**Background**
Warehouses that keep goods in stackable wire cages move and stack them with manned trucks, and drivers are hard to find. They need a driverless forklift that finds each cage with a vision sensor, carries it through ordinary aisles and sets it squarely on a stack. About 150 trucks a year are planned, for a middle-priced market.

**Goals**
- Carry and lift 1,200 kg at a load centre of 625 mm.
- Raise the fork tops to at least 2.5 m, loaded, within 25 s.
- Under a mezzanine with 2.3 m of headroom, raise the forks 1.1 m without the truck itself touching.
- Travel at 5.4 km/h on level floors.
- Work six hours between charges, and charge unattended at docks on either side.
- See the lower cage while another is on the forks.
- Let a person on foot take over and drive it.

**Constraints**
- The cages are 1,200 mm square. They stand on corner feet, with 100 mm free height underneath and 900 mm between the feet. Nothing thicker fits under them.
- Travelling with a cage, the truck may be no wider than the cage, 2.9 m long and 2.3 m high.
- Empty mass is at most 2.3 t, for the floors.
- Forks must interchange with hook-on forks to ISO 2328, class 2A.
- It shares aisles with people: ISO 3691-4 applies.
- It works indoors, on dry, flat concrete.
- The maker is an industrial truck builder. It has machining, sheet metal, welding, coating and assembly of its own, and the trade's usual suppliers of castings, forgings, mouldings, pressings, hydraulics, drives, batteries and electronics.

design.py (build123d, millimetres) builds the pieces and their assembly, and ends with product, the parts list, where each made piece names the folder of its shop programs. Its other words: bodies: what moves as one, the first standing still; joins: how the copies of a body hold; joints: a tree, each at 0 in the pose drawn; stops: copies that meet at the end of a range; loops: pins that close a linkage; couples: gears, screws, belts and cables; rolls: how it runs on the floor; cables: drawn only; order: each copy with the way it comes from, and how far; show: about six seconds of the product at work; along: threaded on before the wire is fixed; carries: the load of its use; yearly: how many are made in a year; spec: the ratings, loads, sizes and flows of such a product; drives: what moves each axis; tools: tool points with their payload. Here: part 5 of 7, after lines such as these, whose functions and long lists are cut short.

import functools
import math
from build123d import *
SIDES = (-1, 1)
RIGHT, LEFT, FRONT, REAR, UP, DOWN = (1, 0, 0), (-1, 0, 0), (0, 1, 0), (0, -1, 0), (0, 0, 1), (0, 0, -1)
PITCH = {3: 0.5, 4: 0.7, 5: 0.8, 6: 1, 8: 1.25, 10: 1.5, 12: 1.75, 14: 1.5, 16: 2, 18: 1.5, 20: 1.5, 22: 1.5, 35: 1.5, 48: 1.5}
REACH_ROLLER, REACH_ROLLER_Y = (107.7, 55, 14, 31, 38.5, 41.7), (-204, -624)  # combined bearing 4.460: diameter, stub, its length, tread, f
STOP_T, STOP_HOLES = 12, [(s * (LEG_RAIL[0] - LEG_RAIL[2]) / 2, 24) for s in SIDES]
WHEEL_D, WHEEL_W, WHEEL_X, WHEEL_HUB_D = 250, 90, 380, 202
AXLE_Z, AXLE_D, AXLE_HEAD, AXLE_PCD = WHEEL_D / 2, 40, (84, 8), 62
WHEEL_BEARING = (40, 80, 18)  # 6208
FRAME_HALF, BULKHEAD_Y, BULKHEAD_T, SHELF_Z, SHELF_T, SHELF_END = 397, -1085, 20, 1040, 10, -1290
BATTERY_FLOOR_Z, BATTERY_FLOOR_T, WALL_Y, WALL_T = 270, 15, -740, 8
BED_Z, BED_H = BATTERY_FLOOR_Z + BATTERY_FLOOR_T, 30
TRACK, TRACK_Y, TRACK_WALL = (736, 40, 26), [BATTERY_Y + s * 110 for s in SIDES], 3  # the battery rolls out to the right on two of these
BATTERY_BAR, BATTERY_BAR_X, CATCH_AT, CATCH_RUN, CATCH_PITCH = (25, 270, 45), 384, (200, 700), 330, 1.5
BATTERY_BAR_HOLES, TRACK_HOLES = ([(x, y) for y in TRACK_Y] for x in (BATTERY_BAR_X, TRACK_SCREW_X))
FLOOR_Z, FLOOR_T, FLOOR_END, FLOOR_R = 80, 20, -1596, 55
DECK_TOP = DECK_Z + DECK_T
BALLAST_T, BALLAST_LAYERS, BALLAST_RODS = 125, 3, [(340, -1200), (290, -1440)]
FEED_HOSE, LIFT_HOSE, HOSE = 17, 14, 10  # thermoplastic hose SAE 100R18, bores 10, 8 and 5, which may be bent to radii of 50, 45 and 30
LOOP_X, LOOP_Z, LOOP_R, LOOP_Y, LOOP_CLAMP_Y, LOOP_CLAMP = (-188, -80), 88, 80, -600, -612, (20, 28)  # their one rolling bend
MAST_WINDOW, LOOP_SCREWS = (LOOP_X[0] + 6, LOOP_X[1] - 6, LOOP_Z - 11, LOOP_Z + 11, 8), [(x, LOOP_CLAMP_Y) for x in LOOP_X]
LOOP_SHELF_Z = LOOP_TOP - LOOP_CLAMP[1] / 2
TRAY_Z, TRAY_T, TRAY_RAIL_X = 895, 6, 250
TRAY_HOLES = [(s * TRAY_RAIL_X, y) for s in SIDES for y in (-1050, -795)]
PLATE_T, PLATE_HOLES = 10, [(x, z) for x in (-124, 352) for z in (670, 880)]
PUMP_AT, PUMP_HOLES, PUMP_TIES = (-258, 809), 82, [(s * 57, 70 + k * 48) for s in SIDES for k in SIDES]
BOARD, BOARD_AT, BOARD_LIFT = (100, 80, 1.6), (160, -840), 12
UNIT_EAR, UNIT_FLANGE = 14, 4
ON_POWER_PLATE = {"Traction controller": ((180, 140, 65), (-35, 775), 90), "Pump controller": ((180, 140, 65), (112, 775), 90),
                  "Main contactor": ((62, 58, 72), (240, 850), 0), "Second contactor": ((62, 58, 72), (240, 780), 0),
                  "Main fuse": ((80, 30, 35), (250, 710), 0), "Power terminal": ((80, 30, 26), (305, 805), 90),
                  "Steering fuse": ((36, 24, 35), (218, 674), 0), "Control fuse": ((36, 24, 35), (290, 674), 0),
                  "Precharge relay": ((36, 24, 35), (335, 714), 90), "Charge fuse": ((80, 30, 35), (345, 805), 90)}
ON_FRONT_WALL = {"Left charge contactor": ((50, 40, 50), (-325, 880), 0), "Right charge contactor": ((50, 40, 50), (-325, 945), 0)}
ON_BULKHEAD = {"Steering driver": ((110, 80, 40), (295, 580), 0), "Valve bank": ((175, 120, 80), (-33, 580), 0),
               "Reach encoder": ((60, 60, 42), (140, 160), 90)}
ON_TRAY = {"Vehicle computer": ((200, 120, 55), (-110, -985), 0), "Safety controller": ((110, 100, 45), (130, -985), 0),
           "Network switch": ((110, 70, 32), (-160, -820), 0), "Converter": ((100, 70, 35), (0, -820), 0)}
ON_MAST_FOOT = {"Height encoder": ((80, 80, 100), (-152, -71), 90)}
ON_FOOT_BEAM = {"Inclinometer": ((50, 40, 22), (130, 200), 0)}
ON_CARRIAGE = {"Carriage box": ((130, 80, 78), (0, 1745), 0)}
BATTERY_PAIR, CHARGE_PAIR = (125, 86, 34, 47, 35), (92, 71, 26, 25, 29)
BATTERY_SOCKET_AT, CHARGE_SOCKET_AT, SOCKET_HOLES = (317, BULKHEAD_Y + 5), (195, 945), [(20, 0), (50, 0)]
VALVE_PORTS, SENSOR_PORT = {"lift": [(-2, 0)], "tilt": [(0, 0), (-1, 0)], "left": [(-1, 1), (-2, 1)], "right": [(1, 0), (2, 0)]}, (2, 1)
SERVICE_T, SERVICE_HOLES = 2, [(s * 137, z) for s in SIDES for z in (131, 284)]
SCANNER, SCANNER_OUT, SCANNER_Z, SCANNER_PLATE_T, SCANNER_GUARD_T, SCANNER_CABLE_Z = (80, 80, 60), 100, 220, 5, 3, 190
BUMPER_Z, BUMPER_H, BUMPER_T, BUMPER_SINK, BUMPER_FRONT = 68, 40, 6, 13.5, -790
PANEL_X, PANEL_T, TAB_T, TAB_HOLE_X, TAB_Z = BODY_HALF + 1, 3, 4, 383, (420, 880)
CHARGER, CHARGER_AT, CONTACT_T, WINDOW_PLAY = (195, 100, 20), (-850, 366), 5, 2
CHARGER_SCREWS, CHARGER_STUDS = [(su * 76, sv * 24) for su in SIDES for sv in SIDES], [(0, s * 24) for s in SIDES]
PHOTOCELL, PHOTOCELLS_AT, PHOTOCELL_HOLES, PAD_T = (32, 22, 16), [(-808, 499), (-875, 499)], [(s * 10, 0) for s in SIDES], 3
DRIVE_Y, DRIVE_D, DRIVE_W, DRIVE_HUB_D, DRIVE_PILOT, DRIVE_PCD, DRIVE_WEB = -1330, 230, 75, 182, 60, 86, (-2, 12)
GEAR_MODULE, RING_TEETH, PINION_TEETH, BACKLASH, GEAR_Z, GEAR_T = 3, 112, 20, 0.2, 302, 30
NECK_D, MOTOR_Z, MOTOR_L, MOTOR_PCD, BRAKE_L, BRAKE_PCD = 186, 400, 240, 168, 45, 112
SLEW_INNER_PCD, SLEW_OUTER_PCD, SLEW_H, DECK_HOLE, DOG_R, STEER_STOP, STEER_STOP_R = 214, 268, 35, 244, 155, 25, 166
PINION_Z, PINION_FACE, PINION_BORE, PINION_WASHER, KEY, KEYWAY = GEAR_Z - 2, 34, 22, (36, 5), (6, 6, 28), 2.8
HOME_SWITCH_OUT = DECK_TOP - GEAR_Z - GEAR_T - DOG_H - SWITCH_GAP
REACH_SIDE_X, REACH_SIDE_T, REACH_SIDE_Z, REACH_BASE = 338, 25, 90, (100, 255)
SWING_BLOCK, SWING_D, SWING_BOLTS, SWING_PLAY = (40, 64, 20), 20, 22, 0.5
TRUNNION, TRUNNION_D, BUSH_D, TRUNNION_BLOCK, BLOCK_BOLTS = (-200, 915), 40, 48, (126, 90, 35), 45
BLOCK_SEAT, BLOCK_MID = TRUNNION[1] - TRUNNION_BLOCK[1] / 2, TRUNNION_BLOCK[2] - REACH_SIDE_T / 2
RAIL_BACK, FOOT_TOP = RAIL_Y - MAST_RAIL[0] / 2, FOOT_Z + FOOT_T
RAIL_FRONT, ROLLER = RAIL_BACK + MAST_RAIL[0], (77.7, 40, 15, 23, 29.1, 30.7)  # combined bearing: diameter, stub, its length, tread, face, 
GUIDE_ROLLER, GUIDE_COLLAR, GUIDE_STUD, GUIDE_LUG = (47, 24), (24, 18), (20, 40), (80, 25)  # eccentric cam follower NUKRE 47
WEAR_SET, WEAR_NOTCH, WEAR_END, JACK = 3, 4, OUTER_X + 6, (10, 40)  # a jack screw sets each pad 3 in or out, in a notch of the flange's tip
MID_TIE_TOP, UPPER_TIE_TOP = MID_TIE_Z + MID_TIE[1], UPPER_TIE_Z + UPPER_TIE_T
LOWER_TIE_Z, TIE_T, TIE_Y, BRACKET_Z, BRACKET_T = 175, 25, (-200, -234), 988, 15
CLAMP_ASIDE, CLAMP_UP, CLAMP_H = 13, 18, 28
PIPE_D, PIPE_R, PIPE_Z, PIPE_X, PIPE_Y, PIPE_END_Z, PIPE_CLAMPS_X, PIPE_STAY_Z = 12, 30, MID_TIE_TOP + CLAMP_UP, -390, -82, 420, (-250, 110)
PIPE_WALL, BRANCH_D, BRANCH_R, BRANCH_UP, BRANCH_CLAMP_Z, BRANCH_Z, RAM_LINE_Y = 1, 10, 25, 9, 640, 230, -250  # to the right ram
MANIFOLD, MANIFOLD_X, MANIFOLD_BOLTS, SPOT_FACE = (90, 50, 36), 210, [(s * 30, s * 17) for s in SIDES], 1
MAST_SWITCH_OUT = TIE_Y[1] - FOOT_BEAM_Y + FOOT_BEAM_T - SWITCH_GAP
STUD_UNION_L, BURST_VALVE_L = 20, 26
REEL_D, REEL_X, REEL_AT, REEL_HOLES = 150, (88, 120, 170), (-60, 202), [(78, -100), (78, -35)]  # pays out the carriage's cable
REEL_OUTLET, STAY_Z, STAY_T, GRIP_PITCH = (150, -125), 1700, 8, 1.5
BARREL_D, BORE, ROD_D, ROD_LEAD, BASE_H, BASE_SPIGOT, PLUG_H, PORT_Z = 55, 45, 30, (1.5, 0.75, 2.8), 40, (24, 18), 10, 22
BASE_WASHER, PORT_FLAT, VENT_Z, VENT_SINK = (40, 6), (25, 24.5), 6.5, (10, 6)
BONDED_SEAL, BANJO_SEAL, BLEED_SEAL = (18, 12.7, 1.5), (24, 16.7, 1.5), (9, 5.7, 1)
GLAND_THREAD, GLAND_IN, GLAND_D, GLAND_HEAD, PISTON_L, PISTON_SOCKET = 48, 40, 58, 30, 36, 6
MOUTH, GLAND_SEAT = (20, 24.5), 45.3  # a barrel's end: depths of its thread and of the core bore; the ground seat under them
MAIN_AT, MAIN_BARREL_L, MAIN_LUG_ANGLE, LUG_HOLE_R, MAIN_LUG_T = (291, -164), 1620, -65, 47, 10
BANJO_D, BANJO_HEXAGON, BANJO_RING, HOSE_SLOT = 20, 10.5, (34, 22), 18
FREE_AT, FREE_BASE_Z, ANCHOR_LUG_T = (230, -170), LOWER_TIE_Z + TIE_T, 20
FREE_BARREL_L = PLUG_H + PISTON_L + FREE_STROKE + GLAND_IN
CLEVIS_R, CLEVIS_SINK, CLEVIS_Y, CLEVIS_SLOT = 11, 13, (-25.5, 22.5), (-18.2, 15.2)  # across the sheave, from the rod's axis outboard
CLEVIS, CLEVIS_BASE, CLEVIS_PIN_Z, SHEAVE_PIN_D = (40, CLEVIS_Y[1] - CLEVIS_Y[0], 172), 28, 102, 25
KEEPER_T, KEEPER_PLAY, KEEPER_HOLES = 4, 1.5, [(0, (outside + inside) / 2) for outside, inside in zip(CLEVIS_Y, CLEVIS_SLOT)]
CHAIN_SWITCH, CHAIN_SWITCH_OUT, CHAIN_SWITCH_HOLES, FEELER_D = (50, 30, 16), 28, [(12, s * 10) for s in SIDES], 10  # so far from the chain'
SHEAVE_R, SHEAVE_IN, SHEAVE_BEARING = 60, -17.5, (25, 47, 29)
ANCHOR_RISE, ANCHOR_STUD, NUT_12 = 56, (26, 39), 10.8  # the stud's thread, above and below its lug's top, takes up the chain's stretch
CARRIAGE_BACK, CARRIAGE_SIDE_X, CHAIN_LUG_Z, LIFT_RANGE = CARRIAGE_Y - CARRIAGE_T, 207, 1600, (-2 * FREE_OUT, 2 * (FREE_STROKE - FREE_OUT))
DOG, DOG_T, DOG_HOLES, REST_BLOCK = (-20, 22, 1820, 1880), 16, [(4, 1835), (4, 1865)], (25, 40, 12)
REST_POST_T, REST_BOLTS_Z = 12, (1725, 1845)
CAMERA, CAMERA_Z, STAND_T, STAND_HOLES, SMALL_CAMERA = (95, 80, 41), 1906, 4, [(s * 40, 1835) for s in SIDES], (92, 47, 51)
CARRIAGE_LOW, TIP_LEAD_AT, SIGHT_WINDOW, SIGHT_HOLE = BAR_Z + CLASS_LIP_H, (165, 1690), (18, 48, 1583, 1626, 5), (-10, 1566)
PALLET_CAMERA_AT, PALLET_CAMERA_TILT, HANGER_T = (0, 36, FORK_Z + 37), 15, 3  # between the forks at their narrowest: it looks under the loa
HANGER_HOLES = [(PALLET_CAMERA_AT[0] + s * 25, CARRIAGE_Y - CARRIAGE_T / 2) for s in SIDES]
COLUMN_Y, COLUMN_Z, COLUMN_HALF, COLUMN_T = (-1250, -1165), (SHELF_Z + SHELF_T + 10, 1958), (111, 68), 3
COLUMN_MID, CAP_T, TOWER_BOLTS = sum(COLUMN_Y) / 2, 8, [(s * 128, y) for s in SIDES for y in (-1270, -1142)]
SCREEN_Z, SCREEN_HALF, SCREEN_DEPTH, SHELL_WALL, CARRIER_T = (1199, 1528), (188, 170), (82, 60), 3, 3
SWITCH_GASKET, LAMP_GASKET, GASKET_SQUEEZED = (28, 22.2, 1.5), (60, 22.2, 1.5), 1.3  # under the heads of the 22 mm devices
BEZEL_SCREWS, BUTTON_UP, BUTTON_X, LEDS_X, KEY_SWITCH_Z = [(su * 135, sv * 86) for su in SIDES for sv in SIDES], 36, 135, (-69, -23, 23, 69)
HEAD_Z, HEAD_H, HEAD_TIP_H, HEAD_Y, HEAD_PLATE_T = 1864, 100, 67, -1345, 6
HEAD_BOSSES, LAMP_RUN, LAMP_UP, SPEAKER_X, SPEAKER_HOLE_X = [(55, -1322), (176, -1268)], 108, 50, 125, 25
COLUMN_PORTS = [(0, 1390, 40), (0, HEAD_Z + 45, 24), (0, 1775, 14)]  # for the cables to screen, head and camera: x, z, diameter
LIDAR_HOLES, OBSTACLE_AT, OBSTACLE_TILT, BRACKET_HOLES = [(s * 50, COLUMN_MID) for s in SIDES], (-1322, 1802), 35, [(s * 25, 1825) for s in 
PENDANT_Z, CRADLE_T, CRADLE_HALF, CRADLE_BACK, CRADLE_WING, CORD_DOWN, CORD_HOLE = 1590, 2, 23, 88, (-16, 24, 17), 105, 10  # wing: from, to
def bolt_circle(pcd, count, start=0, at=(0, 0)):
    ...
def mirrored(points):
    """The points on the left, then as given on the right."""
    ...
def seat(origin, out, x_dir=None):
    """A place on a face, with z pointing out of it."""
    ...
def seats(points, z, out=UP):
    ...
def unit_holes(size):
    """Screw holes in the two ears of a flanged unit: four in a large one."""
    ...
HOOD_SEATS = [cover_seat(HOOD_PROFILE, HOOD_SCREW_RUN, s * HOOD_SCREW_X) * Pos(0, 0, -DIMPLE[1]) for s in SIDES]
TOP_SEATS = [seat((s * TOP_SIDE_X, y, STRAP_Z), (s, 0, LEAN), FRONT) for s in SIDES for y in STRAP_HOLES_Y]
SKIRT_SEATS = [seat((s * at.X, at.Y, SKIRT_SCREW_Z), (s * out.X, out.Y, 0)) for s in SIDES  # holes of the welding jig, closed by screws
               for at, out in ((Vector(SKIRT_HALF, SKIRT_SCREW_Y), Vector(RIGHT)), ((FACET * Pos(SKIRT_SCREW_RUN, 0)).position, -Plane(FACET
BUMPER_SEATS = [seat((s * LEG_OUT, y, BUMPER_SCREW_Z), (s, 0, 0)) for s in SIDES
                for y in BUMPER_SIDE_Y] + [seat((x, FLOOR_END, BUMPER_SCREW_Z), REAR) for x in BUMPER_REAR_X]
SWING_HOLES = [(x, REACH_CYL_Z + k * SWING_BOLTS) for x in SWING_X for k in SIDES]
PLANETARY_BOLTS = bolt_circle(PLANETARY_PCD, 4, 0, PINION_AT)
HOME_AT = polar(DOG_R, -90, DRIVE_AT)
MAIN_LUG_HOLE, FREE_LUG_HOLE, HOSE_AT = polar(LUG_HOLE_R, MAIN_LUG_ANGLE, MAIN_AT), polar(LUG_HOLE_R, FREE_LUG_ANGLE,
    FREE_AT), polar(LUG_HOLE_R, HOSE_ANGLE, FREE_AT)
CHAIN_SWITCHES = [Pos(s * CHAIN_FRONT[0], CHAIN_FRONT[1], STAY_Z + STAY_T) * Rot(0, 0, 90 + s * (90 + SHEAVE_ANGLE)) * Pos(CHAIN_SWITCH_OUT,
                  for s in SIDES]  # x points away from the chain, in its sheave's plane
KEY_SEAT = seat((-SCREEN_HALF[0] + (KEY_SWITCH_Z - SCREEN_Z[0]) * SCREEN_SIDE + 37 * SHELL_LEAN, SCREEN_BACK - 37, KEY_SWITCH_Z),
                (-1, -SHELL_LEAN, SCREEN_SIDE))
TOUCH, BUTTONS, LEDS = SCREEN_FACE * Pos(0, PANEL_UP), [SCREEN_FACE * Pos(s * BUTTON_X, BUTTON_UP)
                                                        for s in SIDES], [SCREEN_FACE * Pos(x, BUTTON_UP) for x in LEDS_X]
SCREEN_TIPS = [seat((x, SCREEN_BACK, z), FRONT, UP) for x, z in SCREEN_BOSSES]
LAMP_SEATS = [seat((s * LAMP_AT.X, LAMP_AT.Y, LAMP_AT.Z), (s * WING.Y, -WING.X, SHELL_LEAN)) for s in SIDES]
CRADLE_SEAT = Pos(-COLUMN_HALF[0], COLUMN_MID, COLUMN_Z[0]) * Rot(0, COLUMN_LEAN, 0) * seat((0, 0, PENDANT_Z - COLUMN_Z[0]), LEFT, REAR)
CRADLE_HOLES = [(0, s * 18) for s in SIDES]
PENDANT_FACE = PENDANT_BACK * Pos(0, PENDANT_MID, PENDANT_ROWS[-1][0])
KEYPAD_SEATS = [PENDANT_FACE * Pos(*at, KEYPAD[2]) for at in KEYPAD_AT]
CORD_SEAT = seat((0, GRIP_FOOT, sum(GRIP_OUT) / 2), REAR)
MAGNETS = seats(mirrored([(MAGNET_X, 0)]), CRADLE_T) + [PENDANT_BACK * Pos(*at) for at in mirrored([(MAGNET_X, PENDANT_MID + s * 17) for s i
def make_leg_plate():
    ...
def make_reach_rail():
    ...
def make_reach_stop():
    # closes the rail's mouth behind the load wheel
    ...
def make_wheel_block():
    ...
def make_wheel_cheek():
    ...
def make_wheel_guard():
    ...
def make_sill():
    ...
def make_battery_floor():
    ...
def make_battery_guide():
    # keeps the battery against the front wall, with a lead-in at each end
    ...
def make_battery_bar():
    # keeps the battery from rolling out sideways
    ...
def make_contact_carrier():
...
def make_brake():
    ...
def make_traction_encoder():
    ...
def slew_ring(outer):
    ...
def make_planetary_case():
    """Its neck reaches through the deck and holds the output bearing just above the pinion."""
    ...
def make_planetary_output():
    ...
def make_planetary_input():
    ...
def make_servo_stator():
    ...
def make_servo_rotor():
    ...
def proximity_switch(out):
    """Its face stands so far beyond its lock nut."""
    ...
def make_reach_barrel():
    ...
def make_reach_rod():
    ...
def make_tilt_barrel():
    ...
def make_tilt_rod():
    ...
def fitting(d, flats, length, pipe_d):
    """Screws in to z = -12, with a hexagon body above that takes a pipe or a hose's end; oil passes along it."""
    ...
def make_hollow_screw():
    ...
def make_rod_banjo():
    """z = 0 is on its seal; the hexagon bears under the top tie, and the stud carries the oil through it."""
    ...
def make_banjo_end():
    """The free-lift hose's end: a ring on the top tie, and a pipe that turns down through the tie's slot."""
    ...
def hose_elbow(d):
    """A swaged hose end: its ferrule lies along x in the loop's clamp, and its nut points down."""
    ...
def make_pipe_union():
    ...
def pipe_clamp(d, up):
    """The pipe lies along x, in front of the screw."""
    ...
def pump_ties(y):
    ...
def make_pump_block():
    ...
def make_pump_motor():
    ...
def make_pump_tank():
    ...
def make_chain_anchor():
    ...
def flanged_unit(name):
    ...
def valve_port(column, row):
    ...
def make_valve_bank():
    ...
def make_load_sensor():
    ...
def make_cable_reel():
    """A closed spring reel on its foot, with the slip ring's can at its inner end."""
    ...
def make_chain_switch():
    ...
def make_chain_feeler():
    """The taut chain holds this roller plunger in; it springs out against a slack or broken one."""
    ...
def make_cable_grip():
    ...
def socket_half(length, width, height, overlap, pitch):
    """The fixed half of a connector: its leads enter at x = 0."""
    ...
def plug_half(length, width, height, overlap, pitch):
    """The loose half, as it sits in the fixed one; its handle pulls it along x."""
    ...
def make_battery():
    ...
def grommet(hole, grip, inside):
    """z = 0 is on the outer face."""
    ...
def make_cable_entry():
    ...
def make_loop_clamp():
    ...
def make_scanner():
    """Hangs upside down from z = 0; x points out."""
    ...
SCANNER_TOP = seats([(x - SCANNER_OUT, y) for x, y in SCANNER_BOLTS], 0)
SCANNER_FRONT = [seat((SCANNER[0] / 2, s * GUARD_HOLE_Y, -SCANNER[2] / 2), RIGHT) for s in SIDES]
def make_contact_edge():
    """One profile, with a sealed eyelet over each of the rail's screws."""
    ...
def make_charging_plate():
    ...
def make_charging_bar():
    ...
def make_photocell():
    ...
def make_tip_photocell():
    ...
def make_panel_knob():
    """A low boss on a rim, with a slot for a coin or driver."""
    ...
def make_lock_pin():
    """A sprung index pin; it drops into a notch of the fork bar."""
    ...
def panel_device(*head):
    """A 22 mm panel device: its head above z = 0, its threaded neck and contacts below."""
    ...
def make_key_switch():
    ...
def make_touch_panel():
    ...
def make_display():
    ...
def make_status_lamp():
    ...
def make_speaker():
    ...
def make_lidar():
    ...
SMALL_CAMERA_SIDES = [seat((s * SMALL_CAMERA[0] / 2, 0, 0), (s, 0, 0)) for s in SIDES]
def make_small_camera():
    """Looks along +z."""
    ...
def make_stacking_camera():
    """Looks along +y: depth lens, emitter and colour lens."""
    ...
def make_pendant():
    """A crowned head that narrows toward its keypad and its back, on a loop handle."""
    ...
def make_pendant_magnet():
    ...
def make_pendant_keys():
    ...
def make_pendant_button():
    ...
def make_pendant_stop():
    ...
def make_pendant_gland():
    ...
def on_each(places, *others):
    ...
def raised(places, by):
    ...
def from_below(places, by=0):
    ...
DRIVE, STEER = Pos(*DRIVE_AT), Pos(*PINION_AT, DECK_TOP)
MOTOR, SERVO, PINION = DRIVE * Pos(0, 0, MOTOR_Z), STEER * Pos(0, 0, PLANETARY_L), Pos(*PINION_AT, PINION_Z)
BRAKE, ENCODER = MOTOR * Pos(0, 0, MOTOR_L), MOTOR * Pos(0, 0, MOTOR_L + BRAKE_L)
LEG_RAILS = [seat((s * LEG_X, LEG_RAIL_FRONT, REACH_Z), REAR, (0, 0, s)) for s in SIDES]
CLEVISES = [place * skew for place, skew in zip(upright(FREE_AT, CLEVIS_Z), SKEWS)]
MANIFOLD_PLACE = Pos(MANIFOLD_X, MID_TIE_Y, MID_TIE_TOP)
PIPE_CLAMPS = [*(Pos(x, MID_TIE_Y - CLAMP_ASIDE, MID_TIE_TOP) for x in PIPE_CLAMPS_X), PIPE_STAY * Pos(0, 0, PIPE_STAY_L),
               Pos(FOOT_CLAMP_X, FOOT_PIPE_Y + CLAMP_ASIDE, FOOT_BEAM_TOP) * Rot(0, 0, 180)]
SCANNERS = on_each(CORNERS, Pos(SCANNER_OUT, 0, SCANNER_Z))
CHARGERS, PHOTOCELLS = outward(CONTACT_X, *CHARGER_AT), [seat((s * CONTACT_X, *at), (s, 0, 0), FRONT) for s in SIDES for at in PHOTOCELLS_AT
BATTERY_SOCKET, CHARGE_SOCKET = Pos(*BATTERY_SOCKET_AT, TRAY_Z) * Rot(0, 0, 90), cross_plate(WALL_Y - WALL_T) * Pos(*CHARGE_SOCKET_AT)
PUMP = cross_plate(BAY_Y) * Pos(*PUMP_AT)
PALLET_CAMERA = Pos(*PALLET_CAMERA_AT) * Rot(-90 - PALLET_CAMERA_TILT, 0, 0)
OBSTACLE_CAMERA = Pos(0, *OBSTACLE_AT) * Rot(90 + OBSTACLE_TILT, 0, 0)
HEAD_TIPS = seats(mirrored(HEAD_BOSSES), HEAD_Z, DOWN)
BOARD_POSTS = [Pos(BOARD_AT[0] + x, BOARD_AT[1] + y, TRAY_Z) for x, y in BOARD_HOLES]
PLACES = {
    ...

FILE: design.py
    **{name: raised(places, GASKET_SQUEEZED) for name, places in (
        ("Mode switch", BUTTONS[:1]), ("Reset button", BUTTONS[1:]), ("Key switch", [KEY_SEAT]), ("Signal lamp", LAMP_SEATS))},
    "Switch gasket": BUTTONS + [KEY_SEAT], "Lamp gasket": LAMP_SEATS,
    "Switch nut": from_below(BUTTONS + [KEY_SEAT], SHELL_WALL), "Status nut": from_below(LEDS, SHELL_WALL),
    "Bracket nut": [seat((x, COLUMN_Y[0] + COLUMN_T, z), FRONT) for x, z in BRACKET_HOLES],
    "Cradle nut": on_each([CRADLE_SEAT], *seats(CRADLE_HOLES, -COLUMN_T, DOWN)),
    "Camera grommet": [seat((0, COLUMN_Y[0] - COLUMN_T, COLUMN_PORTS[2][1]), REAR)], "Cord grommet": [CRADLE_SEAT * Pos(0, -CORD_DOWN)],
    "Head plate": [Pos(0, 0, HEAD_Z - HEAD_PLATE_T)], "Head": [Pos(0, 0, HEAD_Z)],
    "Lamp nut": from_below(LAMP_SEATS, SHELL_WALL), "Speaker": [Pos(SPEAKER_X, SPEAKER_HOLES[0][1], HEAD_Z)],
    "Lidar": [Pos(0, COLUMN_MID, COLUMN_Z[1] + CAP_T)], "Camera bracket": [Location()], "Obstacle camera": [OBSTACLE_CAMERA],
    "Pendant cradle": [CRADLE_SEAT], "Pendant": [CRADLE_SEAT], "Pendant keys": [CRADLE_SEAT * PENDANT_FACE],
    "Pendant stop": on_each([CRADLE_SEAT], KEYPAD_SEATS[0]), "Pendant button": on_each([CRADLE_SEAT], *KEYPAD_SEATS[1:]),
    "Pendant magnet": on_each([CRADLE_SEAT], *MAGNETS), "Pendant gland": [CRADLE_SEAT * CORD_SEAT],
}

PLACES["Load sensor"] = on_each(PLACES["Valve bank"], valve_port(*SENSOR_PORT))


def unit_screws(units):
    return [PLACES[name][0] * Pos(*h, UNIT_FLANGE) for name, (size, at, turn) in units.items() for h in unit_holes(size)]


CAP, BUTTON, SUNK = "ISO4762", "ISO7380", "ISO10642"
SCREWS = {  # standard, diameter, length, seats; all that go into metal are set with medium-strength thread locker
    "Reach stop screw": (CAP, 8, 30, on_each(LEG_RAILS, *seats(STOP_HOLES, -STOP_T, DOWN))),
    "Axle screw": (BUTTON, 8, 30, on_each(PLACES["Stub axle"], *seats(bolt_circle(AXLE_PCD, 4, 45), AXLE_HEAD[1]))),
    "Battery bar screw": (CAP, 8, 55, seats(mirrored(BATTERY_BAR_HOLES), BED_Z + BATTERY_BAR[2])),
    "Track screw": (CAP, 6, 16, seats(mirrored(TRACK_HOLES), BED_Z + TRACK_WALL)),
    "Power plate screw": (CAP, 8, 20, on_each(PLACES["Power plate"], *seats(PLATE_HOLES, PLATE_T))),
    "Controller screw": (CAP, 5, 12, unit_screws(ON_POWER_PLATE)),
    "Bulkhead unit screw": (CAP, 5, 12, unit_screws(ON_BULKHEAD)),
    "Contactor screw": (CAP, 5, 10, unit_screws(ON_FRONT_WALL)),
    "Battery socket screw": (CAP, 6, 45, on_each([BATTERY_SOCKET], *seats(SOCKET_HOLES, BATTERY_PAIR[2]))),
    "Charge plug screw": (CAP, 6, 35, on_each([CHARGE_SOCKET], *seats(SOCKET_HOLES, CHARGE_PAIR[2]))),
    "Tray unit screw": (CAP, 5, 10, unit_screws(ON_TRAY)),
    "Mast unit screw": (CAP, 5, 12, unit_screws(ON_MAST_FOOT | ON_FOOT_BEAM)),
    "Carriage box screw": (CAP, 5, 12, unit_screws(ON_CARRIAGE)),
    "Tray screw": (CAP, 6, 16, seats(TRAY_HOLES, TRAY_Z + TRAY_T)),
    "Board screw": (CAP, 3, 8, raised(BOARD_POSTS, BOARD_LIFT + BOARD[2])),
    "Pump screw": (CAP, 10, 35, on_each([PUMP], *seats(mirrored([(PUMP_HOLES / 2, 0)]), -BULKHEAD_T, DOWN))),
    "Pump tie screw": (CAP, 6, 55, on_each([PUMP], *pump_ties(25))),
    "Service screw": (BUTTON, 5, 8, on_each(PLACES["Service cover"], *seats(SERVICE_HOLES, SERVICE_T))),
    "Skirt screw": (BUTTON, 6, 8, SKIRT_SEATS),
    "Scanner screw": (BUTTON, 5, 12, raised(on_each(SCANNERS, *SCANNER_TOP), SCANNER_PLATE_T)),
    "Guard screw": (BUTTON, 4, 10, raised(on_each(SCANNERS, *SCANNER_FRONT), SCANNER_GUARD_T)),
    "Bumper screw": (SUNK, 6, 20, raised(BUMPER_SEATS, BUMPER_T)),
    "Hood screw": (BUTTON, 6, 20, raised(HOOD_SEATS, 1.6)),
    "Top cover screw": (SUNK, 4, 10, TOP_SEATS),
    "Panel screw": (BUTTON, 6, 12, [seat((s * TAB_HOLE_X, WALL_Y + TAB_T, z), FRONT) for s in SIDES for z in TAB_Z]),
    "Charger screw": (BUTTON, 5, 16, on_each(CHARGERS, *seats(CHARGER_SCREWS, -CONTACT_T, DOWN))),
    "Photocell screw": (CAP, 3, 10, on_each(PHOTOCELLS, *seats(PHOTOCELL_HOLES, -CONTACT_T, DOWN))),
    "Wheel screw": (CAP, 12, 30, raised(on_each([DRIVE], *WHEEL_BOLTS), DRIVE_WEB[1] - DRIVE_WEB[0])),
    "Ring screw": (CAP, 10, 80, on_each([DRIVE], *seats(SLEW_INNER_BOLTS, GEAR_Z + GEAR_T + SLEW_H))),
    "Deck screw": (CAP, 10, 40, on_each([DRIVE], *seats(SLEW_OUTER_BOLTS, DECK_TOP))),
    "Steering dog": (CAP, 8, 12, [Pos(*HOME_AT, GEAR_Z + GEAR_T)]),
    "Motor screw": (CAP, 8, 30, on_each([MOTOR], *seats(NECK_BOLTS, 12))),
    "Brake screw": (CAP, 5, 55, on_each([BRAKE], *seats(BRAKE_BOLTS, BRAKE_L))),
    "Encoder screw": (CAP, 4, 10, on_each([ENCODER], *seats(ENCODER_BOLTS, 3))),
    "Planetary screw": (CAP, 8, 35, seats(PLANETARY_BOLTS, DECK_TOP + 15)),
    "Pinion screw": (CAP, 8, 20, from_below([PINION], PINION_WASHER[1])),
    "Loop screw": (BUTTON, 6, 40, seats(LOOP_SCREWS, LOOP_SHELF_Z + LOOP_CLAMP[1])),
    "Servo screw": (CAP, 6, 20, on_each([SERVO], *seats(SERVO_BOLTS, 10))),
    "Swing screw": (CAP, 10, 55, [seat((x, BULKHEAD_Y + SWING_BLOCK[0], z), FRONT) for x, z in SWING_HOLES]),
    "Trunnion screw": (CAP, 12, 110, seats(mirrored([(REACH_SIDE_X + REACH_SIDE_T / 2, TRUNNION[0] + s * BLOCK_BOLTS) for s in SIDES]),
                                           BLOCK_SEAT + TRUNNION_BLOCK[1])),
    "Manifold screw": (CAP, 6, 45, on_each([MANIFOLD_PLACE], *seats(MANIFOLD_BOLTS, MANIFOLD[2]))),
    "Clamp screw": (CAP, 6, 40, raised(PIPE_CLAMPS + PLACES["Branch clamp"] + PLACES["Hose clamp"], CLAMP_H)),
    "Pad screw": (CAP, 8, 25, raised(PLACES["Pad washer"], 1.6)),
    "Reel screw": (CAP, 5, 12, seats(REEL_HOLES, FOOT_TOP + UNIT_FLANGE)),
    "Bleed plug": (CAP, 5, 8, raised(PLACES["Bleed seal"], BLEED_SEAL[2])),
    "Base screw": (CAP, 10, 30, raised(PLACES["Base washer"], BASE_WASHER[1])),
    "Ram lug screw": (CAP, 10, 25, seats(mirrored([MAIN_LUG_HOLE]), UPPER_TIE_TOP + MAIN_LUG_T)),
    "Anchor lug screw": (CAP, 10, 35, seats(mirrored([FREE_LUG_HOLE]), BRACKET_Z + BRACKET_T + ANCHOR_LUG_T)),
    "Piston screw": (CAP, 12, 35, raised(PLACES["Bonded seal"], BONDED_SEAL[2])),
    "Clevis screw": (CAP, 12, 35, raised(CLEVISES, CLEVIS_BASE - CLEVIS_SINK)),
    "Keeper screw": (BUTTON, 4, 12, on_each(CLEVISES, *seats(KEEPER_HOLES, CLEVIS[2] + KEEPER_T))),
    "Chain switch screw": (CAP, 4, 25, on_each(CHAIN_SWITCHES, *seats(CHAIN_SWITCH_HOLES, CHAIN_SWITCH[2]))),
    "Carriage stop screw": (CAP, 10, 35, [seat((s * CARRIAGE_SIDE_X, *at), (-s, 0, 0)) for s in SIDES for at in DOG_HOLES]),
    "Backrest screw": (BUTTON, 8, 30, [seat((s * REST_POST_OUT, REST_BOLT_Y, z), (s, 0, 0)) for s in SIDES for z in REST_BOLTS_Z]),
    "Stand screw": (CAP, 6, 14, [seat((x, CARRIAGE_BACK - STAND_T, z), REAR) for x, z in STAND_HOLES]),
    "Camera screw": (CAP, 4, 10, seats(CAMERA_HOLES, CAMERA_Z - STAND_T, DOWN)),
    "Pallet camera screw": (BUTTON, 5, 12, raised(on_each([PALLET_CAMERA], *SMALL_CAMERA_SIDES), HANGER_T)),
    "Hanger screw": (BUTTON, 6, 12, seats(HANGER_HOLES, CARRIAGE_LOW - HANGER_T, DOWN)),
    "Tower screw": (CAP, 10, 20, seats(TOWER_BOLTS, COLUMN_Z[0])),
    "Screen screw": (BUTTON, 4, 10, raised(SCREEN_TIPS, CARRIER_T)),
    "Bezel screw": (CAP, 3, 8, on_each([TOUCH], *seats(BEZEL_SCREWS, -SHELL_WALL, DOWN))),
    "Head screw": (BUTTON, 4, 12, raised(HEAD_TIPS, HEAD_PLATE_T)),
    "Speaker screw": (BUTTON, 4, 12, seats(SPEAKER_HOLES, HEAD_Z - HEAD_PLATE_T, DOWN)),
    "Lidar screw": (CAP, 5, 12, seats(LIDAR_HOLES, COLUMN_Z[1] + CAP_T + 4)),
    "Bracket screw": (BUTTON, 5, 8, [seat((x, COLUMN_Y[0] - COLUMN_T, z), REAR) for x, z in BRACKET_HOLES]),
    "Pivot screw": (BUTTON, 5, 12, raised(on_each([OBSTACLE_CAMERA], *SMALL_CAMERA_SIDES), COLUMN_T)),
    "Cradle screw": (BUTTON, 4, 8, on_each([CRADLE_SEAT], *seats(CRADLE_HOLES, CRADLE_T))),
}
PLACES |= {name: screw[3] for name, screw in SCREWS.items()}


def copies(name, piece):
    return [place * piece for place in PLACES[name]]


def screws(name):
    return copies(name, make_screw(*SCREWS[name][:3]))


if __name__ == "__main__":
    assembly = Compound(children=[
        *copies("Bulkhead", make_bulkhead()),  # Bulkhead
        *copies("Reach rail", make_reach_rail()),  # Reach rail
        *copies("Leg plate", make_leg_plate()),  # Leg plate
        *copies("Sill", make_sill()),  # Sill
        *copies("Battery floor", make_battery_floor()),  # Battery floor
        *copies("Battery guide", make_battery_guide()),  # Battery guide
        *copies("Hose tray", make_hose_tray()),  # Hose tray
        *copies("Front wall", make_front_wall()),  # Front wall
        *copies("Tray rail", make_tray_rail()),  # Tray rail
        *copies("Plug shelf", make_plug_shelf()),  # Plug shelf
        *copies("Rear floor", make_rear_floor()),  # Rear floor
        *copies("Deck web", make_deck_web()),  # Deck web
        *copies("Drive deck", make_drive_deck()),  # Drive deck
        *copies("Skirt", make_skirt()),  # Skirt
        *copies("Scanner post", make_scanner_post()),  # Scanner post
        *copies("Scanner plate", make_scanner_plate()),  # Scanner plate
        *copies("Shelf", make_shelf()),  # Shelf
        *copies("Button stand", make_button_stand()),  # Button stand
        *copies("Shelf gusset", make_shelf_gusset()),  # Shelf gusset
        *copies("Hood tab", make_hood_tab()),  # Hood tab
        *copies("Cover strap", make_cover_strap()),  # Cover strap
        *copies("Wheel block", make_wheel_block()),  # Wheel block
        *copies("Wheel cheek", make_wheel_cheek()),  # Wheel cheek
        *copies("Wheel guard", make_wheel_guard()),  # Wheel guard
        *copies("Reach stop", make_reach_stop()),  # Reach stop
        *copies("Ballast", make_ballast()),  # Ballast
        *copies("Ballast rod", plain_pin(16, 420)),  # Ballast rod
        *copies("Ballast washer", tube(30, 17, 3)),  # Ballast washer
        *copies("Ballast nut", make_ballast_nut()),  # Ballast nut
        *copies("Battery", make_battery()),  # Battery
        *copies("Battery bar", make_battery_bar()),  # Battery bar
        *copies("Contact carrier", make_contact_carrier()),  # Contact carrier
        *copies("Roller track", make_roller_track()),  # Roller track
        *copies("Track roller", make_track_roller()),  # Track roller
        *copies("Battery catch", make_battery_catch()),  # Battery catch
        *copies("Power plate", make_power_plate()),  # Power plate
        *copies("Tray", make_tray()),  # Tray
        *copies("Board standoff", tube(4.2, 3, BOARD_LIFT)),  # Board standoff
        *copies("Relay board", make_relay_board()),  # Relay board
        *copies("Traction controller", flanged_unit("Traction controller")),  # Traction controller
        *copies("Pump controller", flanged_unit("Pump controller")),  # Pump controller
        *copies("Main contactor", flanged_unit("Main contactor")),  # Main contactor
        *copies("Second contactor", flanged_unit("Second contactor")),  # Second contactor
        *copies("Main fuse", flanged_unit("Main fuse")),  # Main fuse
        *copies("Power terminal", flanged_unit("Power terminal")),  # Power terminal
        *copies("Charge fuse", flanged_unit("Charge fuse")),  # Charge fuse
        *copies("Battery plug", plug_half(*BATTERY_PAIR)),  # Battery plug
        *copies("Battery socket", socket_half(*BATTERY_PAIR)),  # Battery socket
        *copies("Steering fuse", flanged_unit("Steering fuse")),  # Steering fuse
        *copies("Control fuse", flanged_unit("Control fuse")),  # Control fuse
        *copies("Precharge relay", flanged_unit("Precharge relay")),  # Precharge relay
        *copies("Steering driver", flanged_unit("Steering driver")),  # Steering driver
        *copies("Valve bank", make_valve_bank()),  # Valve bank
        *copies("Load sensor", make_load_sensor()),  # Load sensor
        *copies("Reach encoder", flanged_unit("Reach encoder")),  # Reach encoder
        *copies("Charge plug", plug_half(*CHARGE_PAIR)),  # Charge plug
        *copies("Charge socket", socket_half(*CHARGE_PAIR)),  # Charge socket
        *copies("Left charge contactor", flanged_unit("Left charge contactor")),  # Left charge contactor
        *copies("Right charge contactor", flanged_unit("Right charge contactor")),  # Right charge contactor
        *copies("Vehicle computer", flanged_unit("Vehicle computer")),  # Vehicle computer
        *copies("Safety controller", flanged_unit("Safety controller")),  # Safety controller
        *copies("Network switch", flanged_unit("Network switch")),  # Network switch
        *copies("Converter", flanged_unit("Converter")),  # Converter
        *copies("Height encoder", flanged_unit("Height encoder")),  # Height encoder
        *copies("Inclinometer", flanged_unit("Inclinometer")),  # Inclinometer
        *copies("Carriage box", flanged_unit("Carriage box")),  # Carriage box
        *copies("Pump block", make_pump_block()),  # Pump block
        *copies("Pump motor", make_pump_motor()),  # Pump motor
        *copies("Pump tank", make_pump_tank()),  # Pump tank
        *copies("Service cover", make_service_cover()),  # Service cover
        *copies("Scanner", make_scanner()),  # Scanner
        *copies("Scanner guard", make_scanner_guard()),  # Scanner guard
        *copies("Bumper rail", make_bumper_rail()),  # Bumper rail
        *copies("Contact edge", make_contact_edge()),  # Contact edge
        *copies("Hood", make_hood()),  # Hood
        *copies("Top cover", make_top_cover()),  # Top cover
        *copies("Stop button", panel_device((15, 0), (15, 20), (20, 24), (20, 34, 3), (0, 34))),  # Stop button
        *copies("Stop button nut", nut(22, 27, 6)),  # Stop button nut
        *copies("Side panel", make_side_panel()),  # Side panel
        *copies("Panel tab", make_panel_tab()),  # Panel tab
        *copies("Panel knob", make_panel_knob()),  # Panel knob
        *copies("Panel pad", tube(24, 9, PAD_T)),  # Panel pad
        *copies("Hood pad", tube(24, 9, PAD_T)),  # Hood pad
        *copies("Deck pad", tube(24, 9, PAD_T)),  # Deck pad
        *copies("Hood washer", tube(12, 6.4, 1.6)),  # Hood washer
        *copies("Cable entry", make_cable_entry()),  # Cable entry
        *copies("Charging plate", make_charging_plate()),  # Charging plate
        *copies("Charging bar", make_charging_bar()),  # Charging bar
        *copies("Docking photocell", make_photocell()),  # Docking photocell
        *copies("Stub axle", make_stub_axle()),  # Stub axle
        *copies("Axle collar", make_axle_collar()),  # Axle collar
        *copies("Bearing spacer", make_bearing_spacer()),  # Bearing spacer
        *copies("Wheel inner ring", bearing_ring(WHEEL_BEARING, False)),  # Wheel inner ring
        *copies("Wheel outer ring", bearing_ring(WHEEL_BEARING, True)),  # Wheel outer ring
        *copies("Load hub", make_load_hub()),  # Load hub
        *copies("Load tyre", make_load_tyre()),  # Load tyre
        *copies("Load band", tyre_band(WHEEL_HUB_D, WHEEL_W)),  # Load band
        *copies("Axle locknut", make_locknut()),  # Axle locknut
        *copies("Gear case", make_gear_case()),  # Gear case
        *copies("Gear output", make_gear_output()),  # Gear output
        *copies("Gear idler", make_gear_idler()),  # Gear idler
        *copies("Gear input", make_gear_input()),  # Gear input
        *copies("Drive hub", make_drive_hub()),  # Drive hub
        *copies("Drive tyre", make_drive_tyre()),  # Drive tyre
        *copies("Drive band", tyre_band(DRIVE_HUB_D, DRIVE_W)),  # Drive band
        *copies("Ring gear", make_ring_gear()),  # Ring gear
        *copies("Slewing inner ring", slew_ring(False)),  # Slewing inner ring
        *copies("Slewing outer ring", slew_ring(True)),  # Slewing outer ring
        *copies("Traction stator", make_traction_stator()),  # Traction stator
        *copies("Traction rotor", make_traction_rotor()),  # Traction rotor
        *copies("Brake", make_brake()),  # Brake
        *copies("Brake disc", tube(96, 20, 10)),  # Brake disc
        *copies("Traction encoder", make_traction_encoder()),  # Traction encoder
        *copies("Encoder disc", tube(44, 20, 8)),  # Encoder disc
        *copies("Planetary case", make_planetary_case()),  # Planetary case
        *copies("Planetary output", make_planetary_output()),  # Planetary output
        *copies("Planetary input", make_planetary_input()),  # Planetary input
        *copies("Steering stator", make_servo_stator()),  # Steering stator
        *copies("Steering rotor", make_servo_rotor()),  # Steering rotor
        *copies("Pinion", make_pinion()),  # Pinion
        *copies("Pinion key", make_key()),  # Pinion key
        *copies("Pinion washer", make_pinion_washer()),  # Pinion washer
        *copies("Home switch", proximity_switch(HOME_SWITCH_OUT)),  # Home switch
        *copies("Steering stop", make_steering_stop()),  # Steering stop
        *copies("Reach side", make_reach_side()),  # Reach side
        *copies("Cross plate", make_cross_plate()),  # Cross plate
        *copies("Rear beam", make_rear_beam()),  # Rear beam
        *copies("Reach roller", combined_roller(*REACH_ROLLER)),  # Reach roller
        *copies("Tilt lug", make_tilt_lug()),  # Tilt lug
        *copies("Clamp shelf", make_clamp_shelf()),  # Clamp shelf
        *copies("Loop clamp", make_loop_clamp()),  # Loop clamp
        *copies("Tilt elbow", hose_elbow(HOSE)),  # Tilt elbow
        *copies("Lift elbow", hose_elbow(FEED_HOSE)),  # Lift elbow
        *copies("Reach barrel", make_reach_barrel()),  # Reach barrel
        *copies("Reach rod", make_reach_rod()),  # Reach rod
        *copies("Swing block", make_swing_block()),  # Swing block
        *copies("Reach lug", make_reach_lug()),  # Reach lug
        *copies("Reach pin", make_reach_pin()),  # Reach pin
        *copies("Reach circlip", split_ring(*CIRCLIP)),  # Reach circlip
        *copies("Trunnion block", make_trunnion_block()),  # Trunnion block
        *copies("Trunnion bush", make_trunnion_bush()),  # Trunnion bush
        *copies("Grease nipple", make_grease_nipple()),  # Grease nipple
        *copies("Tilt barrel", make_tilt_barrel()),  # Tilt barrel
        *copies("Tilt rod", make_tilt_rod()),  # Tilt rod
        *copies("Tilt pin", make_tilt_pin()),  # Tilt pin
        *copies("Tilt circlip", split_ring(*CIRCLIP)),  # Tilt circlip
        *copies("Foot plate", make_foot_plate()),  # Foot plate
        *copies("Foot beam", make_foot_beam()),  # Foot beam
        *copies("Foot cheek", make_foot_cheek()),  # Foot cheek
        *copies("Outer rail", make_outer_rail()),  # Outer rail
        *copies("Trunnion plate", make_trunnion_plate()),  # Trunnion plate
        *copies("Trunnion pin", make_trunnion_pin()),  # Trunnion pin
        *copies("Middle tie", make_middle_tie()),  # Middle tie
        *copies("Upper tie", make_upper_tie()),  # Upper tie
        *copies("Top band", make_top_band()),  # Top band
        *copies("Band ear", make_band_ear()),  # Band ear
        *copies("Side gusset", make_side_gusset()),  # Side gusset
        *copies("Rear gusset", make_rear_gusset()),  # Rear gusset
        *copies("Guide lug", make_guide_lug()),  # Guide lug
        *copies("Guide roller", make_guide_roller()),  # Guide roller
        *copies("Guide nut", nut(GUIDE_STUD[0], 30, 10)),  # Guide nut
        *copies("Mast pad", make_mast_pad()),  # Mast pad
        *copies("Pad washer", tube(16, 8.4, 1.6)),  # Pad washer
        *copies("Pad jack", plain_pin(*JACK)),  # Pad jack
        *copies("Jack nut", nut(JACK[0], 16, 5)),  # Jack nut
        *copies("Cable reel", make_cable_reel()),  # Cable reel
        *copies("Pipe stay", make_pipe_stay()),  # Pipe stay
        *copies("Feed pipe", make_feed_pipe()),  # Feed pipe
        *copies("Foot pipe", make_foot_pipe()),  # Foot pipe
        *copies("Branch pipe", make_branch_pipe()),  # Branch pipe
        *copies("Pipe clamp", pipe_clamp(PIPE_D, CLAMP_UP)),  # Pipe clamp
        *copies("Branch clamp", pipe_clamp(BRANCH_D, BRANCH_UP)),  # Branch clamp
        *copies("Hose clamp", pipe_clamp(LIFT_HOSE, CLAMP_UP)),  # Hose clamp
        *copies("Pipe union", make_pipe_union()),  # Pipe union
        *copies("Manifold", make_manifold()),  # Manifold

        *copies("Feed union", fitting(18, 24, STUD_UNION_L, PIPE_D)),  # Feed union
        *copies("Port union", fitting(14, 19, STUD_UNION_L, BRANCH_D)),  # Port union
        *copies("Long union", fitting(14, 19, 2 * STUD_UNION_L, BRANCH_D)),  # Long union
        *copies("Mast switch", proximity_switch(MAST_SWITCH_OUT)),  # Mast switch
        *copies("Cylinder base", make_cylinder_base()),  # Cylinder base
        *copies("Burst valve", fitting(14, 19, BURST_VALVE_L, BRANCH_D)),  # Burst valve
        *copies("Base washer", make_base_washer()),  # Base washer
        *copies("Ram barrel", make_ram_barrel()),  # Ram barrel
        *copies("Free barrel", make_free_barrel()),  # Free barrel
        *copies("Gland", make_gland()),  # Gland
        *copies("Bleed seal", tube(*BLEED_SEAL)),  # Bleed seal
        *copies("Rod band", split_ring(ROD_BAND[2], ROD_D + 0.1, ROD_BAND[1] - 0.2, 8)),  # Rod band
        *copies("Breather", make_breather()),  # Breather
        *copies("Rod seal", groove_ring(ROD_SEAL, ROD_D - 1.2)),  # Rod seal
        *copies("Wiper", make_wiper()),  # Wiper
        *copies("Gland O-ring", make_o_ring()),  # Gland O-ring
        *copies("Ram guide", make_ram_guide()),  # Ram guide
        *copies("Piston", make_piston()),  # Piston
        *copies("Guide band", split_ring(BORE - 0.1, GUIDE_BAND[2], GUIDE_BAND[1] - 0.2, 8)),  # Guide band
        *copies("Piston seal", groove_ring(PISTON_SEAL, BORE + 1.2)),  # Piston seal
        *copies("Ram rod", make_ram_rod()),  # Ram rod
        *copies("Free rod", make_free_rod()),  # Free rod
        *copies("Stop tube", make_stop_tube()),  # Stop tube
        *copies("Hollow screw", make_hollow_screw()),  # Hollow screw
        *copies("Rod banjo", make_rod_banjo()),  # Rod banjo
        *copies("Banjo seal", tube(*BANJO_SEAL)),  # Banjo seal
        *copies("Banjo end", make_banjo_end()),  # Banjo end
        *copies("Banjo nut", nut(BANJO_D, 30, 10)),  # Banjo nut
        *copies("Bonded seal", tube(*BONDED_SEAL)),  # Bonded seal
        *copies("Ram lug", make_ram_lug()),  # Ram lug
        *copies("Anchor lug", make_anchor_lug()),  # Anchor lug
        *copies("Clevis", make_clevis()),  # Clevis
        *copies("Chain keeper", make_chain_keeper()),  # Chain keeper
        *copies("Sheave", make_sheave()),  # Sheave
        *copies("Sheave spacer", make_sheave_spacer()),  # Sheave spacer
        *copies("Sheave pin", make_sheave_pin()),  # Sheave pin
        *copies("Sheave circlip", split_ring(*CIRCLIP)),  # Sheave circlip
        *copies("Sheave inner ring", bearing_ring(SHEAVE_BEARING, False, 0.5)),  # Sheave inner ring
        *copies("Sheave outer ring", bearing_ring(SHEAVE_BEARING, True)),  # Sheave outer ring
        *copies("Chain anchor", make_chain_anchor()),  # Chain anchor
        *copies("Anchor nut", nut(12, 18, NUT_12)),  # Anchor nut
        *copies("Anchor locknut", nut(12, 18, NUT_12)),  # Anchor locknut
        *copies("Inner rail", make_inner_rail()),  # Inner rail
        *copies("Carriage rest", make_carriage_rest()),  # Carriage rest
        *copies("Carriage stop", make_carriage_stop()),  # Carriage stop
        *copies("Lower tie", make_lower_tie()),  # Lower tie
        *copies("Top tie", make_top_tie()),  # Top tie
        *copies("Cylinder bracket", make_cylinder_bracket()),  # Cylinder bracket
        *copies("Mast roller", combined_roller(*ROLLER)),  # Mast roller
        *copies("Carriage plate", make_carriage_plate()),  # Carriage plate
        *copies("Fork bar", make_fork_bar()),  # Fork bar
        *copies("Carriage side", make_carriage_side()),  # Carriage side
        *copies("Chain lug", make_chain_lug()),  # Chain lug
        *copies("Cable stay", make_cable_stay()),  # Cable stay
        *copies("Cable grip", make_cable_grip()),  # Cable grip
        *copies("Chain switch", make_chain_switch()),  # Chain switch
        *copies("Chain feeler", make_chain_feeler()),  # Chain feeler
        *copies("Carriage roller", combined_roller(*ROLLER)),  # Carriage roller
        *copies("Roller shim", make_roller_shim()),  # Roller shim
        *copies("Fork", make_fork()),  # Fork
        *copies("Lock pin", make_lock_pin()),  # Lock pin
        *copies("Tip photocell", make_tip_photocell()),  # Tip photocell
        *copies("Backrest post", make_backrest_post()),  # Backrest post
        *copies("Backrest tab", make_backrest_tab()),  # Backrest tab
        *copies("Backrest hoop", make_backrest_hoop()),  # Backrest hoop
        *copies("Backrest rail", make_backrest_rail()),  # Backrest rail
        *copies("Backrest bar", make_backrest_bar()),  # Backrest bar
        *copies("Camera stand", make_camera_stand()),  # Camera stand
        *copies("Camera guard", make_camera_guard()),  # Camera guard
        *copies("Stacking camera", make_stacking_camera()),  # Stacking camera
        *copies("Pallet camera", make_small_camera()),  # Pallet camera
        *copies("Camera hanger", make_camera_hanger()),  # Camera hanger
        *copies("Camera skid", make_camera_skid()),  # Camera skid
        *copies("Tower foot", make_tower_foot()),  # Tower foot
        *copies("Column", make_column()),  # Column
        *copies("Column front", make_column_front()),  # Column front
        *copies("Tower cap", make_tower_cap()),  # Tower cap
        *copies("Screen plate", make_screen_plate()),  # Screen plate
        *copies("Screen housing", make_screen_housing()),  # Screen housing
        *copies("Insert", make_insert()),  # Insert
        *copies("Long screen post", make_long_screen_post()),  # Long screen post
        *copies("Short screen post", make_short_screen_post()),  # Short screen post
        *copies("Head post", make_head_post()),  # Head post
        *copies("Touch panel", make_touch_panel()),  # Touch panel
        *copies("Display", make_display()),  # Display
        *copies("Mode switch", panel_device((15, 0), (15, 8, 2), (9, 8), (9, 22, 3), (0, 22))),  # Mode switch
        *copies("Reset button", panel_device((14, 0), (14, 5, 2), (0, 5))),  # Reset button
        *copies("Key switch", make_key_switch()),  # Key switch
        *copies("Switch nut", nut(22, 27, 6)),  # Switch nut
        *copies("Switch gasket", tube(*SWITCH_GASKET)),  # Switch gasket
        *copies("Status lamp", make_status_lamp()),  # Status lamp
        *copies("Status nut", nut(8, 13, 4)),  # Status nut
        *copies("Bracket nut", clinch_nut(5)),  # Bracket nut
        *copies("Cradle nut", clinch_nut(4)),  # Cradle nut
        *copies("Camera grommet", grommet(COLUMN_PORTS[2][2], 2 * COLUMN_T, 8)),  # Camera grommet
        *copies("Cord grommet", grommet(CORD_HOLE, COLUMN_T, 5.5)),  # Cord grommet
        *copies("Head plate", make_head_plate()),  # Head plate
        *copies("Head", make_head()),  # Head
        *copies("Signal lamp", panel_device((32, 0), (32, 20, 15), (0, 20))),  # Signal lamp
        *copies("Lamp nut", nut(22, 27, 6)),  # Lamp nut
        *copies("Lamp gasket", tube(*LAMP_GASKET)),  # Lamp gasket
        *copies("Speaker", make_speaker()),  # Speaker
        *copies("Lidar", make_lidar()),  # Lidar
        *copies("Camera bracket", make_camera_bracket()),  # Camera bracket
        *copies("Obstacle camera", make_small_camera()),  # Obstacle camera
        *copies("Pendant cradle", make_pendant_cradle()),  # Pendant cradle
        *copies("Pendant", make_pendant()),  # Pendant
        *copies("Pendant keys", make_pendant_keys()),  # Pendant keys
        *copies("Pendant magnet", make_pendant_magnet()),  # Pendant magnet
        *copies("Pendant stop", make_pendant_stop()),  # Pendant stop
        *copies("Pendant button", make_pendant_button()),  # Pendant button
        *copies("Pendant gland", make_pendant_gland()),  # Pendant gland
        *screws("Reach stop screw"),  # Reach stop screw
        *screws("Axle screw"),  # Axle screw
        *screws("Battery bar screw"),  # Battery bar screw
        *screws("Track screw"),  # Track screw
        *screws("Power plate screw"),  # Power plate screw
        *screws("Controller screw"),  # Controller screw
        *screws("Bulkhead unit screw"),  # Bulkhead unit screw
        *screws("Charge plug screw"),  # Charge plug screw
        *screws("Contactor screw"),  # Contactor screw
        *screws("Battery socket screw"),  # Battery socket screw
        *screws("Tray unit screw"),  # Tray unit screw
        *screws("Mast unit screw"),  # Mast unit screw
        *screws("Carriage box screw"),  # Carriage box screw
        *screws("Tray screw"),  # Tray screw
        *screws("Board screw"),  # Board screw
        *screws("Pump screw"),  # Pump screw
        *screws("Pump tie screw"),  # Pump tie screw
        *screws("Service screw"),  # Service screw
        *screws("Skirt screw"),  # Skirt screw
        *screws("Scanner screw"),  # Scanner screw
        *screws("Guard screw"),  # Guard screw
        *screws("Bumper screw"),  # Bumper screw
        *screws("Hood screw"),  # Hood screw
        *screws("Top cover screw"),  # Top cover screw
        *screws("Panel screw"),  # Panel screw
        *screws("Charger screw"),  # Charger screw
        *screws("Photocell screw"),  # Photocell screw
        *screws("Wheel screw"),  # Wheel screw
        *screws("Ring screw"),  # Ring screw
        *screws("Deck screw"),  # Deck screw
        *screws("Steering dog"),  # Steering dog
        *screws("Motor screw"),  # Motor screw
        *screws("Brake screw"),  # Brake screw
        *screws("Encoder screw"),  # Encoder screw
        *screws("Planetary screw"),  # Planetary screw
        *screws("Pinion screw"),  # Pinion screw
        *screws("Loop screw"),  # Loop screw
        *screws("Servo screw"),  # Servo screw
        *screws("Swing screw"),  # Swing screw
        *screws("Trunnion screw"),  # Trunnion screw
        *screws("Manifold screw"),  # Manifold screw
        *screws("Clamp screw"),  # Clamp screw
        *screws("Pad screw"),  # Pad screw
        *screws("Reel screw"),  # Reel screw
        *screws("Bleed plug"),  # Bleed plug
        *screws("Base screw"),  # Base screw
        *screws("Ram lug screw"),  # Ram lug screw
        *screws("Anchor lug screw"),  # Anchor lug screw
        *screws("Piston screw"),  # Piston screw
        *screws("Clevis screw"),  # Clevis screw
        *screws("Keeper screw"),  # Keeper screw
        *screws("Chain switch screw"),  # Chain switch screw
        *screws("Carriage stop screw"),  # Carriage stop screw
        *screws("Backrest screw"),  # Backrest screw
        *screws("Stand screw"),  # Stand screw
        *screws("Camera screw"),  # Camera screw
        *screws("Pallet camera screw"),  # Pallet camera screw
        *screws("Hanger screw"),  # Hanger screw
        *screws("Tower screw"),  # Tower screw
        *screws("Screen screw"),  # Screen screw
        *screws("Bezel screw"),  # Bezel screw
        *screws("Head screw"),  # Head screw
        *screws("Speaker screw"),  # Speaker screw
        *screws("Lidar screw"),  # Lidar screw
        *screws("Bracket screw"),  # Bracket screw
        *screws("Pivot screw"),  # Pivot screw
        *screws("Cradle screw"),  # Cradle screw
    ])


# ---------------------------------------------------------------- the parts list

def every(*names):
    return [f"{name}-{k + 1}" for name in names for k in range(len(PLACES[name]))]


def share(part, of, *names):
    """One of several equal shares of each piece's copies."""
    return [copy for name in names for n in [len(PLACES[name]) // of] for copy in every(name)[part * n:(part + 1) * n]]


def threads(d, length, places, male=False, pitch=None):
    return [{"male": male, "d": d, "pitch": pitch or PITCH[d], "from": list(s.position), "to": list((s * Pos(0, 0, -length)).position)}
            for s in places]


def unit(sold_as, finish, material, grams, *threaded):
    return {"bought": sold_as, "finish": finish, "material": material, "grams": grams} | ({"threads": sum(threaded, [])} if threaded else {})


BLACK, ZERO = "black paint", [Location()]
MADE = {
    # With 1320 kg at the load centre, where the lift cuts out, the rollers press their rails with 800 MPa (carriage), 795 (mast), 745 (guide) and
    # 792 (reach); with the rated 1200 kg, with 765 at most. S355 bears 820 in rolling
    ("structural steel S355", BLACK): [
        "Battery guide", "Guide lug", "Cable stay", "Steering stop", "Button stand", "Clamp shelf", "Pinion washer",
        "Bulkhead", "Reach rail", "Leg plate", "Sill", "Battery floor", "Front wall", "Tray rail", "Rear floor", "Deck web", "Drive deck",
        "Scanner post", "Scanner plate", "Shelf", "Shelf gusset",
        "Hood tab", "Cover strap", "Wheel block", "Wheel cheek", "Wheel guard", "Reach stop", "Battery bar", "Load hub", "Drive hub", "Reach side",
        "Cross plate", "Rear beam", "Tilt lug", "Reach lug", "Swing block", "Foot cheek", "Chain keeper", "Contact carrier", "Plug shelf",
        "Trunnion block", "Foot plate", "Foot beam", "Outer rail", "Trunnion plate", "Trunnion pin", "Middle tie", "Upper tie", "Band ear",
        "Side gusset", "Rear gusset", "Pipe stay", "Cylinder base",
        "Base washer", "Ram barrel", "Free barrel", "Ram lug", "Anchor lug", "Clevis", "Inner rail", "Lower tie", "Top tie",
        "Cylinder bracket", "Carriage plate", "Carriage rest", "Carriage stop", "Fork bar", "Carriage side", "Chain lug"],
    ("mild steel S235", BLACK): [
        "Ballast", "Skirt", "Service cover", "Scanner guard", "Bumper rail", "Side panel", "Panel tab", "Top band", "Feed pipe", "Backrest post",
        "Backrest hoop", "Backrest rail", "Backrest bar", "Backrest tab",
        "Camera stand", "Camera guard", "Tower foot", "Column", "Column front", "Tower cap", "Screen plate", "Head plate",
        "Camera bracket", "Pendant cradle", "Hose tray", "Foot pipe", "Branch pipe", "Camera hanger", "Camera skid"],
    ("structural steel S355", "steel"): ["Ram guide", "Stop tube", "Bearing spacer", "Axle collar", "Sheave spacer"],
    ("steel C45", "steel"): ["Piston"],
    ("steel C45", "blackened steel"): ["Sheave", "Sheave pin", "Tilt pin", "Reach pin"],
    ("steel C45", "chrome"): ["Ram rod", "Free rod"],
    ("alloy steel 42CrMo4", "blackened steel"): ["Stub axle", "Ring gear", "Pinion"],
    ("cast iron", "blackened steel"): ["Gland"],
    ("phosphor bronze", "bronze"): ["Trunnion bush", "Mast pad"],
    ("aluminium 6061-T6", "aluminium"): ["Power plate", "Tray"],
    ("aluminium 6061-T6", BLACK): ["Manifold"],
    ("ABS", "white plastic"): ["Hood", "Top cover"],
    ("ABS", "black plastic"): ["Screen housing", "Head", "Long screen post", "Short screen post", "Head post"],
    ("FR4", "green plastic"): ["Relay board"],
}
PLANNED_THREADS = {"Rear floor": threads(16, FLOOR_T, seats(mirrored(BALLAST_RODS), FLOOR_T)),
                   "Gland": threads(GLAND_THREAD, 16, [Pos(0, 0, -3)], True),
                   "Ram barrel": threads(GLAND_THREAD, MOUTH[0], [Pos(0, 0, MAIN_BARREL_L)]),
                   "Free barrel": threads(GLAND_THREAD, MOUTH[0], [Pos(0, 0, FREE_BARREL_L)]),
                   "Front wall": threads(16, WALL_T, seats([CATCH_AT], WALL_T), pitch=CATCH_PITCH),
                   "Cable stay": threads(16, STAY_T, seats([REEL_OUTLET], STAY_T), pitch=GRIP_PITCH)}

GEARBOX, TRACTION_MOTOR = "helical and bevel drive gearbox 24:1, 1500 kg wheel load", "induction motor 24 V 1.5 kW 3000 rpm"
PLANETARY = "planetary gearbox 40:1, size 90, with extended output bearing neck"
SERVO_MOTOR = "servo motor 24 V 400 W 3000 rpm with absolute safety encoder"
POWER_UNIT = "hydraulic power unit 24 V 3.2 kW, 14 l/min, with check valve, lowering valve and relief valve set to 122 bar"
REACH_CYLINDER = "double-acting hydraulic cylinder 40/25 x 400, with trunnions and a spherical rod eye"
TILT_RAM = "double-acting hydraulic cylinder 50/30 x 110"
SPRING_BRAKE, SHAFT_ENCODER = "spring-applied brake 24 V 16 N m", "two-channel incremental safety encoder 24 V, 1024 lines"
SLEWING, CONTACTS = "sealed four-point slewing bearing 186 x 290", "charging contact plate 24 V 150 A"
PANEL_PC, HAND_UNIT = "touch panel 10.1 inch 24 V 12 W", "hand pendant 24 V with emergency stop and four hold-to-run keys"
SHEAVE_ROLLERS = "sealed full-complement roller bearing SL04 5005, 25 x 47 x 30"
ROLLER_BED, MAST_BEARING = "roller track 40 x 736, 9 steel rollers of 26", "weld-in combined roller bearing 77.7, side roller adjustable"
LOAD_TYRE, DRIVE_TYRE = (f"press-on tyre {size}, polyurethane 92 Shore A" for size in ("250 x 90 x 202", "230 x 75 x 182"))
BATTERY_CONNECTOR, CHARGE_CONNECTOR = (f"battery connector pair 24 V {amps} A with auxiliary contacts and handle" for amps in (350, 175))
SLACK_SWITCH = "safety limit switch 24 V with roller plunger, two contacts"
NECK_22 = threads(22, 15, ZERO, True)
